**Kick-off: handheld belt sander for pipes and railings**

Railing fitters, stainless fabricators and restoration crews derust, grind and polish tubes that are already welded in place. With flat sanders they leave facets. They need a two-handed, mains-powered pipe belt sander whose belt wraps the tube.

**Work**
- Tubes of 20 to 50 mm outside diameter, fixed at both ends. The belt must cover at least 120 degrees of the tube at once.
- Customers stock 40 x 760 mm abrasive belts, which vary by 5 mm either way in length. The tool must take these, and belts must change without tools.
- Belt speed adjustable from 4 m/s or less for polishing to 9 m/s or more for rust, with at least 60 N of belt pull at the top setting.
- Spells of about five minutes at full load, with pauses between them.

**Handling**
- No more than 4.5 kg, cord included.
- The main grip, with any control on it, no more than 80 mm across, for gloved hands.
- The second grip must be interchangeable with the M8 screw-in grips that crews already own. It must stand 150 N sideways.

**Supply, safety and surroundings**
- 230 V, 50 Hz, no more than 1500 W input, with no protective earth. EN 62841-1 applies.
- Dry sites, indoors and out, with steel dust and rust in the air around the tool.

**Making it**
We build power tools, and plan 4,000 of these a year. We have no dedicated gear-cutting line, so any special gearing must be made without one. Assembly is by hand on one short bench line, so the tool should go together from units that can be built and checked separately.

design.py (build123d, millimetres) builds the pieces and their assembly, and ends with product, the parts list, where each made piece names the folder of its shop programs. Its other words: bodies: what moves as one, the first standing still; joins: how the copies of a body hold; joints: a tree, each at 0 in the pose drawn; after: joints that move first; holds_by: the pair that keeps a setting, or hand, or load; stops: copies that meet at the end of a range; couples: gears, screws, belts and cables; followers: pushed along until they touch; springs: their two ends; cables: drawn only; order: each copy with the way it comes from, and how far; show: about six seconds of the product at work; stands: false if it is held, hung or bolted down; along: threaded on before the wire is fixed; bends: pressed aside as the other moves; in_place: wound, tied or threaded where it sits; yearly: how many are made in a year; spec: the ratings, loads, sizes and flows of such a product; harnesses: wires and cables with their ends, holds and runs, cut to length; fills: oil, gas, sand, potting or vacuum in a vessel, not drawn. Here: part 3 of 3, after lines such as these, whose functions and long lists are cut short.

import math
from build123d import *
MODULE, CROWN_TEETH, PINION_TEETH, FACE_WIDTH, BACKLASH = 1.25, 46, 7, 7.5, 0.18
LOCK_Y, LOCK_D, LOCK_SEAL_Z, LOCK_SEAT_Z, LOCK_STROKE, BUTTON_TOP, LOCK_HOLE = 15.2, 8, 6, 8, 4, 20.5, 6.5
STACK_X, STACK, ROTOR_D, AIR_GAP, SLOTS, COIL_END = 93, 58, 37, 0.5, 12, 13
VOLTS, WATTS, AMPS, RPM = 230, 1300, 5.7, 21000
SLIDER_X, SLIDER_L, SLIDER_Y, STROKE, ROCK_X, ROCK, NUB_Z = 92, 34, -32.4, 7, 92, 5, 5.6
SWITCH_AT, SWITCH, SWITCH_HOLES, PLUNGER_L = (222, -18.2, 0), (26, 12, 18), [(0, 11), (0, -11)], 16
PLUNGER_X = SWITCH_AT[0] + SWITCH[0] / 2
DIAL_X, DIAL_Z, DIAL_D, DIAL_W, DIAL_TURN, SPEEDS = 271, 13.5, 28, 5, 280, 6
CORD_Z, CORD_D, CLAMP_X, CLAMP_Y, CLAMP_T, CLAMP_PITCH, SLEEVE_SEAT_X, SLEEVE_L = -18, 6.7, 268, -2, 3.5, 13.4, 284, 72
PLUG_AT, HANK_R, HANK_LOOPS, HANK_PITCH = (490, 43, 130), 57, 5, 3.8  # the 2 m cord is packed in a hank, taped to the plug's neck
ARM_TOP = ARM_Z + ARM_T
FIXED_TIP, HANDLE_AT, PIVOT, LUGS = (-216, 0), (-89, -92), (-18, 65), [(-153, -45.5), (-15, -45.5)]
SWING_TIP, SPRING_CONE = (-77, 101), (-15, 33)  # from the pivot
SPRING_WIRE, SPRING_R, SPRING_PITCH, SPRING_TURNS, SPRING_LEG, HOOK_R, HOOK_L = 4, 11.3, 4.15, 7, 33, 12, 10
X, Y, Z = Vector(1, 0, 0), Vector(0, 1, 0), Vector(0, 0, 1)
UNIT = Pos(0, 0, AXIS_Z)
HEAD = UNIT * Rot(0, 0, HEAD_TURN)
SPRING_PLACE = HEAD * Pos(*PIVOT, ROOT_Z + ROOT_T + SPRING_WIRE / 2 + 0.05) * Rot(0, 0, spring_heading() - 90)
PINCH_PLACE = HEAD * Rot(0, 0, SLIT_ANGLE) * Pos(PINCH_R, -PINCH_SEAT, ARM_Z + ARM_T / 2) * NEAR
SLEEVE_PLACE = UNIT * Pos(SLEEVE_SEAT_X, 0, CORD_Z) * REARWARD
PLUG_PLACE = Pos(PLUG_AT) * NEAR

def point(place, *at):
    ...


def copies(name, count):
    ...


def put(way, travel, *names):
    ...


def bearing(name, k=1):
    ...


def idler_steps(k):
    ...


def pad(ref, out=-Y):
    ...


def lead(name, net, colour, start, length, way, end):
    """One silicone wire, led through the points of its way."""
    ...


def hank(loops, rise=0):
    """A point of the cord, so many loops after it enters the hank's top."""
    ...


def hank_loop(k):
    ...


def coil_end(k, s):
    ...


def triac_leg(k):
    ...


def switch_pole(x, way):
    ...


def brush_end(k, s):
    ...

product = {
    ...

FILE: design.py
    "couples": [  # the belt runs from the wheel to the swing idler, so the spring tensions its slack run
        {"follows": "spindle", "drive": "motor", "ratio": PINION_TEETH / CROWN_TEETH, "between": ["Crown gear-1", "Pinion-1"]},
        {"follows": "fixed idler", "drive": "spindle", "between": ["Idler-1", "Wheel tread-1"], "belt": "Belt-1"},
        {"follows": "swing idler", "drive": "spindle", "between": ["Idler-2", "Wheel tread-1"], "belt": "Belt-1"},
    ],
    "followers": [{"joint": "plunger", "between": ["Switch plunger-1", "Switch link-1"], "toward": -1}],
    "bends": [["Belt-1", "Idler-2"]],  # the belt stays on its idlers and wraps the tube that draws the arm in
    "springs": [
        {"copy": "Tension spring-1", "from": ["frame", point(SPRING_PLACE, SPRING_R, -SPRING_LEG, 0)],
         "to": ["swing arm", point(HEAD * Pos(PIVOT), *SPRING_CONE, ARM_TOP + 2)]},
        {"copy": "Lock spring-1", "from": ["frame", point(UNIT, 0, LOCK_Y, LOCK_SEAT_Z)], "to": ["lock", point(UNIT, 0, LOCK_Y, BUTTON_TOP - 2)]},
        {"copy": "Return spring-1", "from": ["frame", point(UNIT, PLUNGER_X, SWITCH_AT[1], 0)], "to": ["link", point(UNIT, PLUNGER_X + PLUNGER_L - 0.1, SWITCH_AT[1], 0)]},
    ],
    "fills": [{"in": "Gear case-1", "of": "lithium EP gear grease", "litres": 0.02}],
    "harnesses": [
        {"name": "Mains cord", "after": "Mains plug-1",
         "ends": {"plug": {"on": "Mains plug-1", "drawn": "Mains plug-1", "by": "mould", "at": point(PLUG_PLACE, 0, 0, 60), "out": list(-Y)},
                  "jacket": {"by": "strip", "at": point(UNIT, CLAMP_X - 16, -1.2, CORD_Z), "along": list(-X)},
                  "live": switch_pole(9, -Z), "neutral": switch_pole(-9, -Z)},
         "holds": {"clamp": {"by": "Cord clamp-1", "at": point(UNIT, CLAMP_X, -0.45, CORD_Z), "along": list(-X), "after": "Cord clamp-1"},
                   "sleeve": {"by": "Cord sleeve-1", "at": point(SLEEVE_PLACE, 0, 0, SLEEVE_L - 3), "along": list(-X), "after": "@cover"},
                   **{f"tie{k}": {"by": "tape", "on": "Mains plug-1", "at": hank(k, 8.6 * (-1) ** k), "along": list(-X)} for k in range(HANK_LOOPS)}},
         "runs": [["plug", 420, point(PLUG_PLACE, -25, -5, 90), *hank_loop(HANK_LOOPS - 1), *[p for k in range(HANK_LOOPS - 2, -1, -1) for p in (360, *hank_loop(k))],
                   142, "sleeve", 85, "clamp", 16, "jacket"],
                  ["jacket", 36, point(UNIT, 236, -12, -19), "live"], ["jacket", 51, point(UNIT, 235, -4, -21), point(UNIT, 220, -15, -20), "neutral"]],
         "cables": [{"kind": "2x1 rubber cable", "d": CORD_D, "from": "plug", "to": "jacket", "cores": [["L", "L", "L", "brown", AMPS], ["N", "N", "N", "blue", AMPS]]}],
         "wires": [["L", "jacket.L", "live.1", "1 mm2 brown", AMPS], ["N", "jacket.N", "neutral.1", "1 mm2 blue", AMPS]]},
        lead("Switched live", "L1", "brown", switch_pole(9, Z), 43, [(235, -8, 18)], pad("J1")),
        lead("Switched neutral", "N1", "blue", switch_pole(-9, Z), 41, [(215.5, -8, 18)], pad("J2")),
        lead("Field feed", "MOTOR", "black", pad("J3"), 60, [(204, 9, -17), (172, 15, -17.5)], coil_end(1, 1)),
        lead("Lower brush", "BRUSH1", "red", coil_end(1, -1), 32, [(172, -16, -18), (182, -14, -22)], brush_end(2, -1)),
        lead("Upper brush", "BRUSH2", "red", coil_end(2, 1), 32, [(172, 16, 18), (182, 14, 22)], brush_end(1, 1)),
        lead("Field return", "N1", "blue", pad("J4"), 75, [(205, -9, 15), (172, -15, 17.5)], coil_end(2, -1)),
        *[lead(f"Triac {net}", net, colour, triac_leg(k), length, [], pad(ref, Y))
          for net, colour, k, length, ref in (("MT1", "brown", 1, 26, "J5"), ("MOTOR", "black", 0, 26, "J6"), ("GATE", "white", -1, 30, "J7"))],
    ],
    "order": [
        {"put": ["Gear case-1"]},
        put(-Z, 35, "Needle bearing cup-1", "Needle bearing needles-1"),
        put(Z, 15, "Lock spring-1"),
        {"group": "lock", "steps": [{"put": ["Lock pin-1"]}, put(Z, 16, "Lock O-ring-1"), put(Z, 10, "Lock button-1")]},
        put(Z, 32, "@lock"), {"put": ["Lock clip-1"], "path": [[0, -9, 0], [0, 0, -25]]},
        {"group": "armature", "steps": [
            {"put": ["Armature shaft-1"]}, put(X, 120, "Shaft insulation-1"), put(X, 100, "Armature core-1"), put(X, 32, "Commutator-1"),  # the insulation is moulded on
            {"put": ["Armature winding-1"], "in_place": "wound"}, put(-X, 75, *copies("Slot wedge", SLOTS)),
            put(-X, 32, "Fan-1"),  # then, on its journals, the commutator is skimmed to 0.01 of run-out and the armature balanced to G6.3
            put(-X, 26, "Bearing retainer-1"), put(-X, 20, *bearing("Front")), put(-X, 12, "Pinion-1"), put(-Y, 15, "Cross pin-1"),  # the press jig lines up the cross holes
            put(X, 14, *bearing("Rear")), put(X, 6, "Tacho magnet-1"), put(X, 15, "Bearing cup-1")]},
        put(X, 45, "@armature"),  # the case is warmed to 100 C, so that the front bearing slides in
        {"group": "barrel", "steps": [
            {"put": ["Motor housing-1"]}, put(-Y, 20, "Switch body-1", "Switch plunger-1"), put(-Y, 22, *copies("Switch screw", 2)), put(X, 18, "Return spring-1"),
            put(X, 205, "Switch link-1"),
            {"group": "stator", "steps": [{"put": ["Stator core-1"]}, {"put": copies("Field coil", 2), "in_place": "wound"}]},
            put(-X, 110, "@stator"), put(-X, 110, *copies("Stator screw", 2)), put(-Y, 15, "Slider-1"), put(-X, 25, "Baffle-1")]},
        put(X, 145, "@barrel"), put(-X, 35, *copies("Case screw", 4)),
        {"group": "spindle unit", "steps": [
            {"put": ["Bearing flange-1"]}, put(-Z, 18, *bearing("Spindle")), put(-Z, 8, "Bore circlip-1"), put(-Z, 65, "Spindle-1"),
            {"put": ["Key-1"], "path": [[4, 0, 0], [0, 0, 32]]}, put(Z, 34, "Crown gear-1"), put(Z, 18, "Gear circlip-1"), put(Z, 34, "Gasket-1")]},
        put(-Z, 55, "@spindle unit"), put(-Z, 8, *copies("Flange washer", 4)), put(-Z, 16, *copies("Flange screw", 4)),  # gears and needles are greased first
        put(Z, 20, "Brush holder-1"), put(-Z, 20, "Brush holder-2"),
        *[put(way, 25, f"Brush carbon-{k}", f"Brush spring-{k}", f"Brush cap-{k}") for k, way in ((1, Z), (2, -Z))],
        {"group": "triac", "steps": [{"put": ["Triac-1"]}, put(X, 12, "Triac sleeve-1")]},
        put(Y, 12, "Heat sink-1"), put(Y, 8, "@triac"), put(Y, 12, "Triac screw-1"),
        {"group": "speed module", "steps": [
            {"put": ["Speed board-1"]}, put(-Y, 10, "Potentiometer body-1", "Potentiometer shaft-1"), put(-Y, 10, "Thumbwheel-1")]},
        {"put": ["@speed module"], "path": [[0, 0.3, 0], [0, 0, 10.6], [0, 35, 0]]}, put(Y, 12, *copies("Board screw", 2)),
        put(Z, 10, "Mains plug-1", *copies("Plug pin", 2)), put(-Y, 10, "Cord clamp-1"), put(-Y, 12, *copies("Clamp screw", 2)),
        {"group": "cover", "steps": [{"put": ["Rear cover-1"]}, put(-X, 200, "Cord sleeve-1")]},  # both are threaded on the cord before it is wired
        put(X, 130, "@cover"), put(X, 12, "Cover screw-1"),
        *[put(way, 14, f"{name}-{k}") for k, way in ((1, Z), (2, -Z)) for name in ("Brush door", "Door screw")],
        {"group": "belt head", "steps": [
            {"put": ["Fixed arm-1"]}, put(Z, 15, "Stop buffer-1"), *[put(Plane(PINCH_PLACE).z_dir, 32, name) for name in ("Pinch washer-1", "Pinch screw-1")], put(Z, 15, "Pivot washer-1"),
            {"group": "swing arm", "steps": [{"put": ["Swing arm-1"]}, put(-Z, 25, "Pivot bush-1")]},
            put(Z, 20, "@swing arm"), put(Z, 18, "Tension spring-1"), put(Z, 54, "Pivot post-1"), *idler_steps(1), *idler_steps(2),
            put(-Z, 10, "Guard-1"), put(-Z, 8, *copies("Guard washer", 2)), put(-Z, 15, *copies("Guard screw", 2))]},
        put(-Z, 70, "@belt head"),  # the pinch screw is tightened to 5 N m
        put(-Z, 26, "Wheel adapter-1"),
        {"group": "drive wheel", "steps": [{"put": ["Wheel hub-1"]}, put(Z, 48, "Wheel tread-1")]}, put(-Z, 50, "@drive wheel"),  # the tread is moulded on
        {"put": ["Belt-1"], "in_place": "wound"},  # slipped on from below while the swing arm is squeezed in
        {"group": "handle", "steps": [{"put": ["Handle bolt-1"]}, put(-Z, 35, "Side handle-1")]}, put(-Z, 18, "@handle"),  # the grip is moulded on
    ],
    "show": [
        {"move": {"switch": STROKE}, "seconds": 0.5}, {"move": {"latch": ROCK}, "seconds": 0.3},
        {"move": {"motor": 2400, "dial": DIAL_TURN}, "seconds": 1.6, "steady": True},
        {"move": {"motor": 7200, "swing": 30}, "seconds": 1.8, "steady": True},
        {"move": {"motor": 12000, "swing": 0}, "seconds": 1.8, "steady": True},
    ],
    "spec": {"volts": VOLTS, "watts": WATTS, "rpm": RPM, "grams": 3600, "mates": [["Spindle-1", "M14"], ["Gear case-1", "M8"]],
             "loads": [{"on": "Side handle-1", "newtons": 150, "way": [-1, 0, 0]}, {"joint": "spindle", "newton_metres": 2.5}]},
}
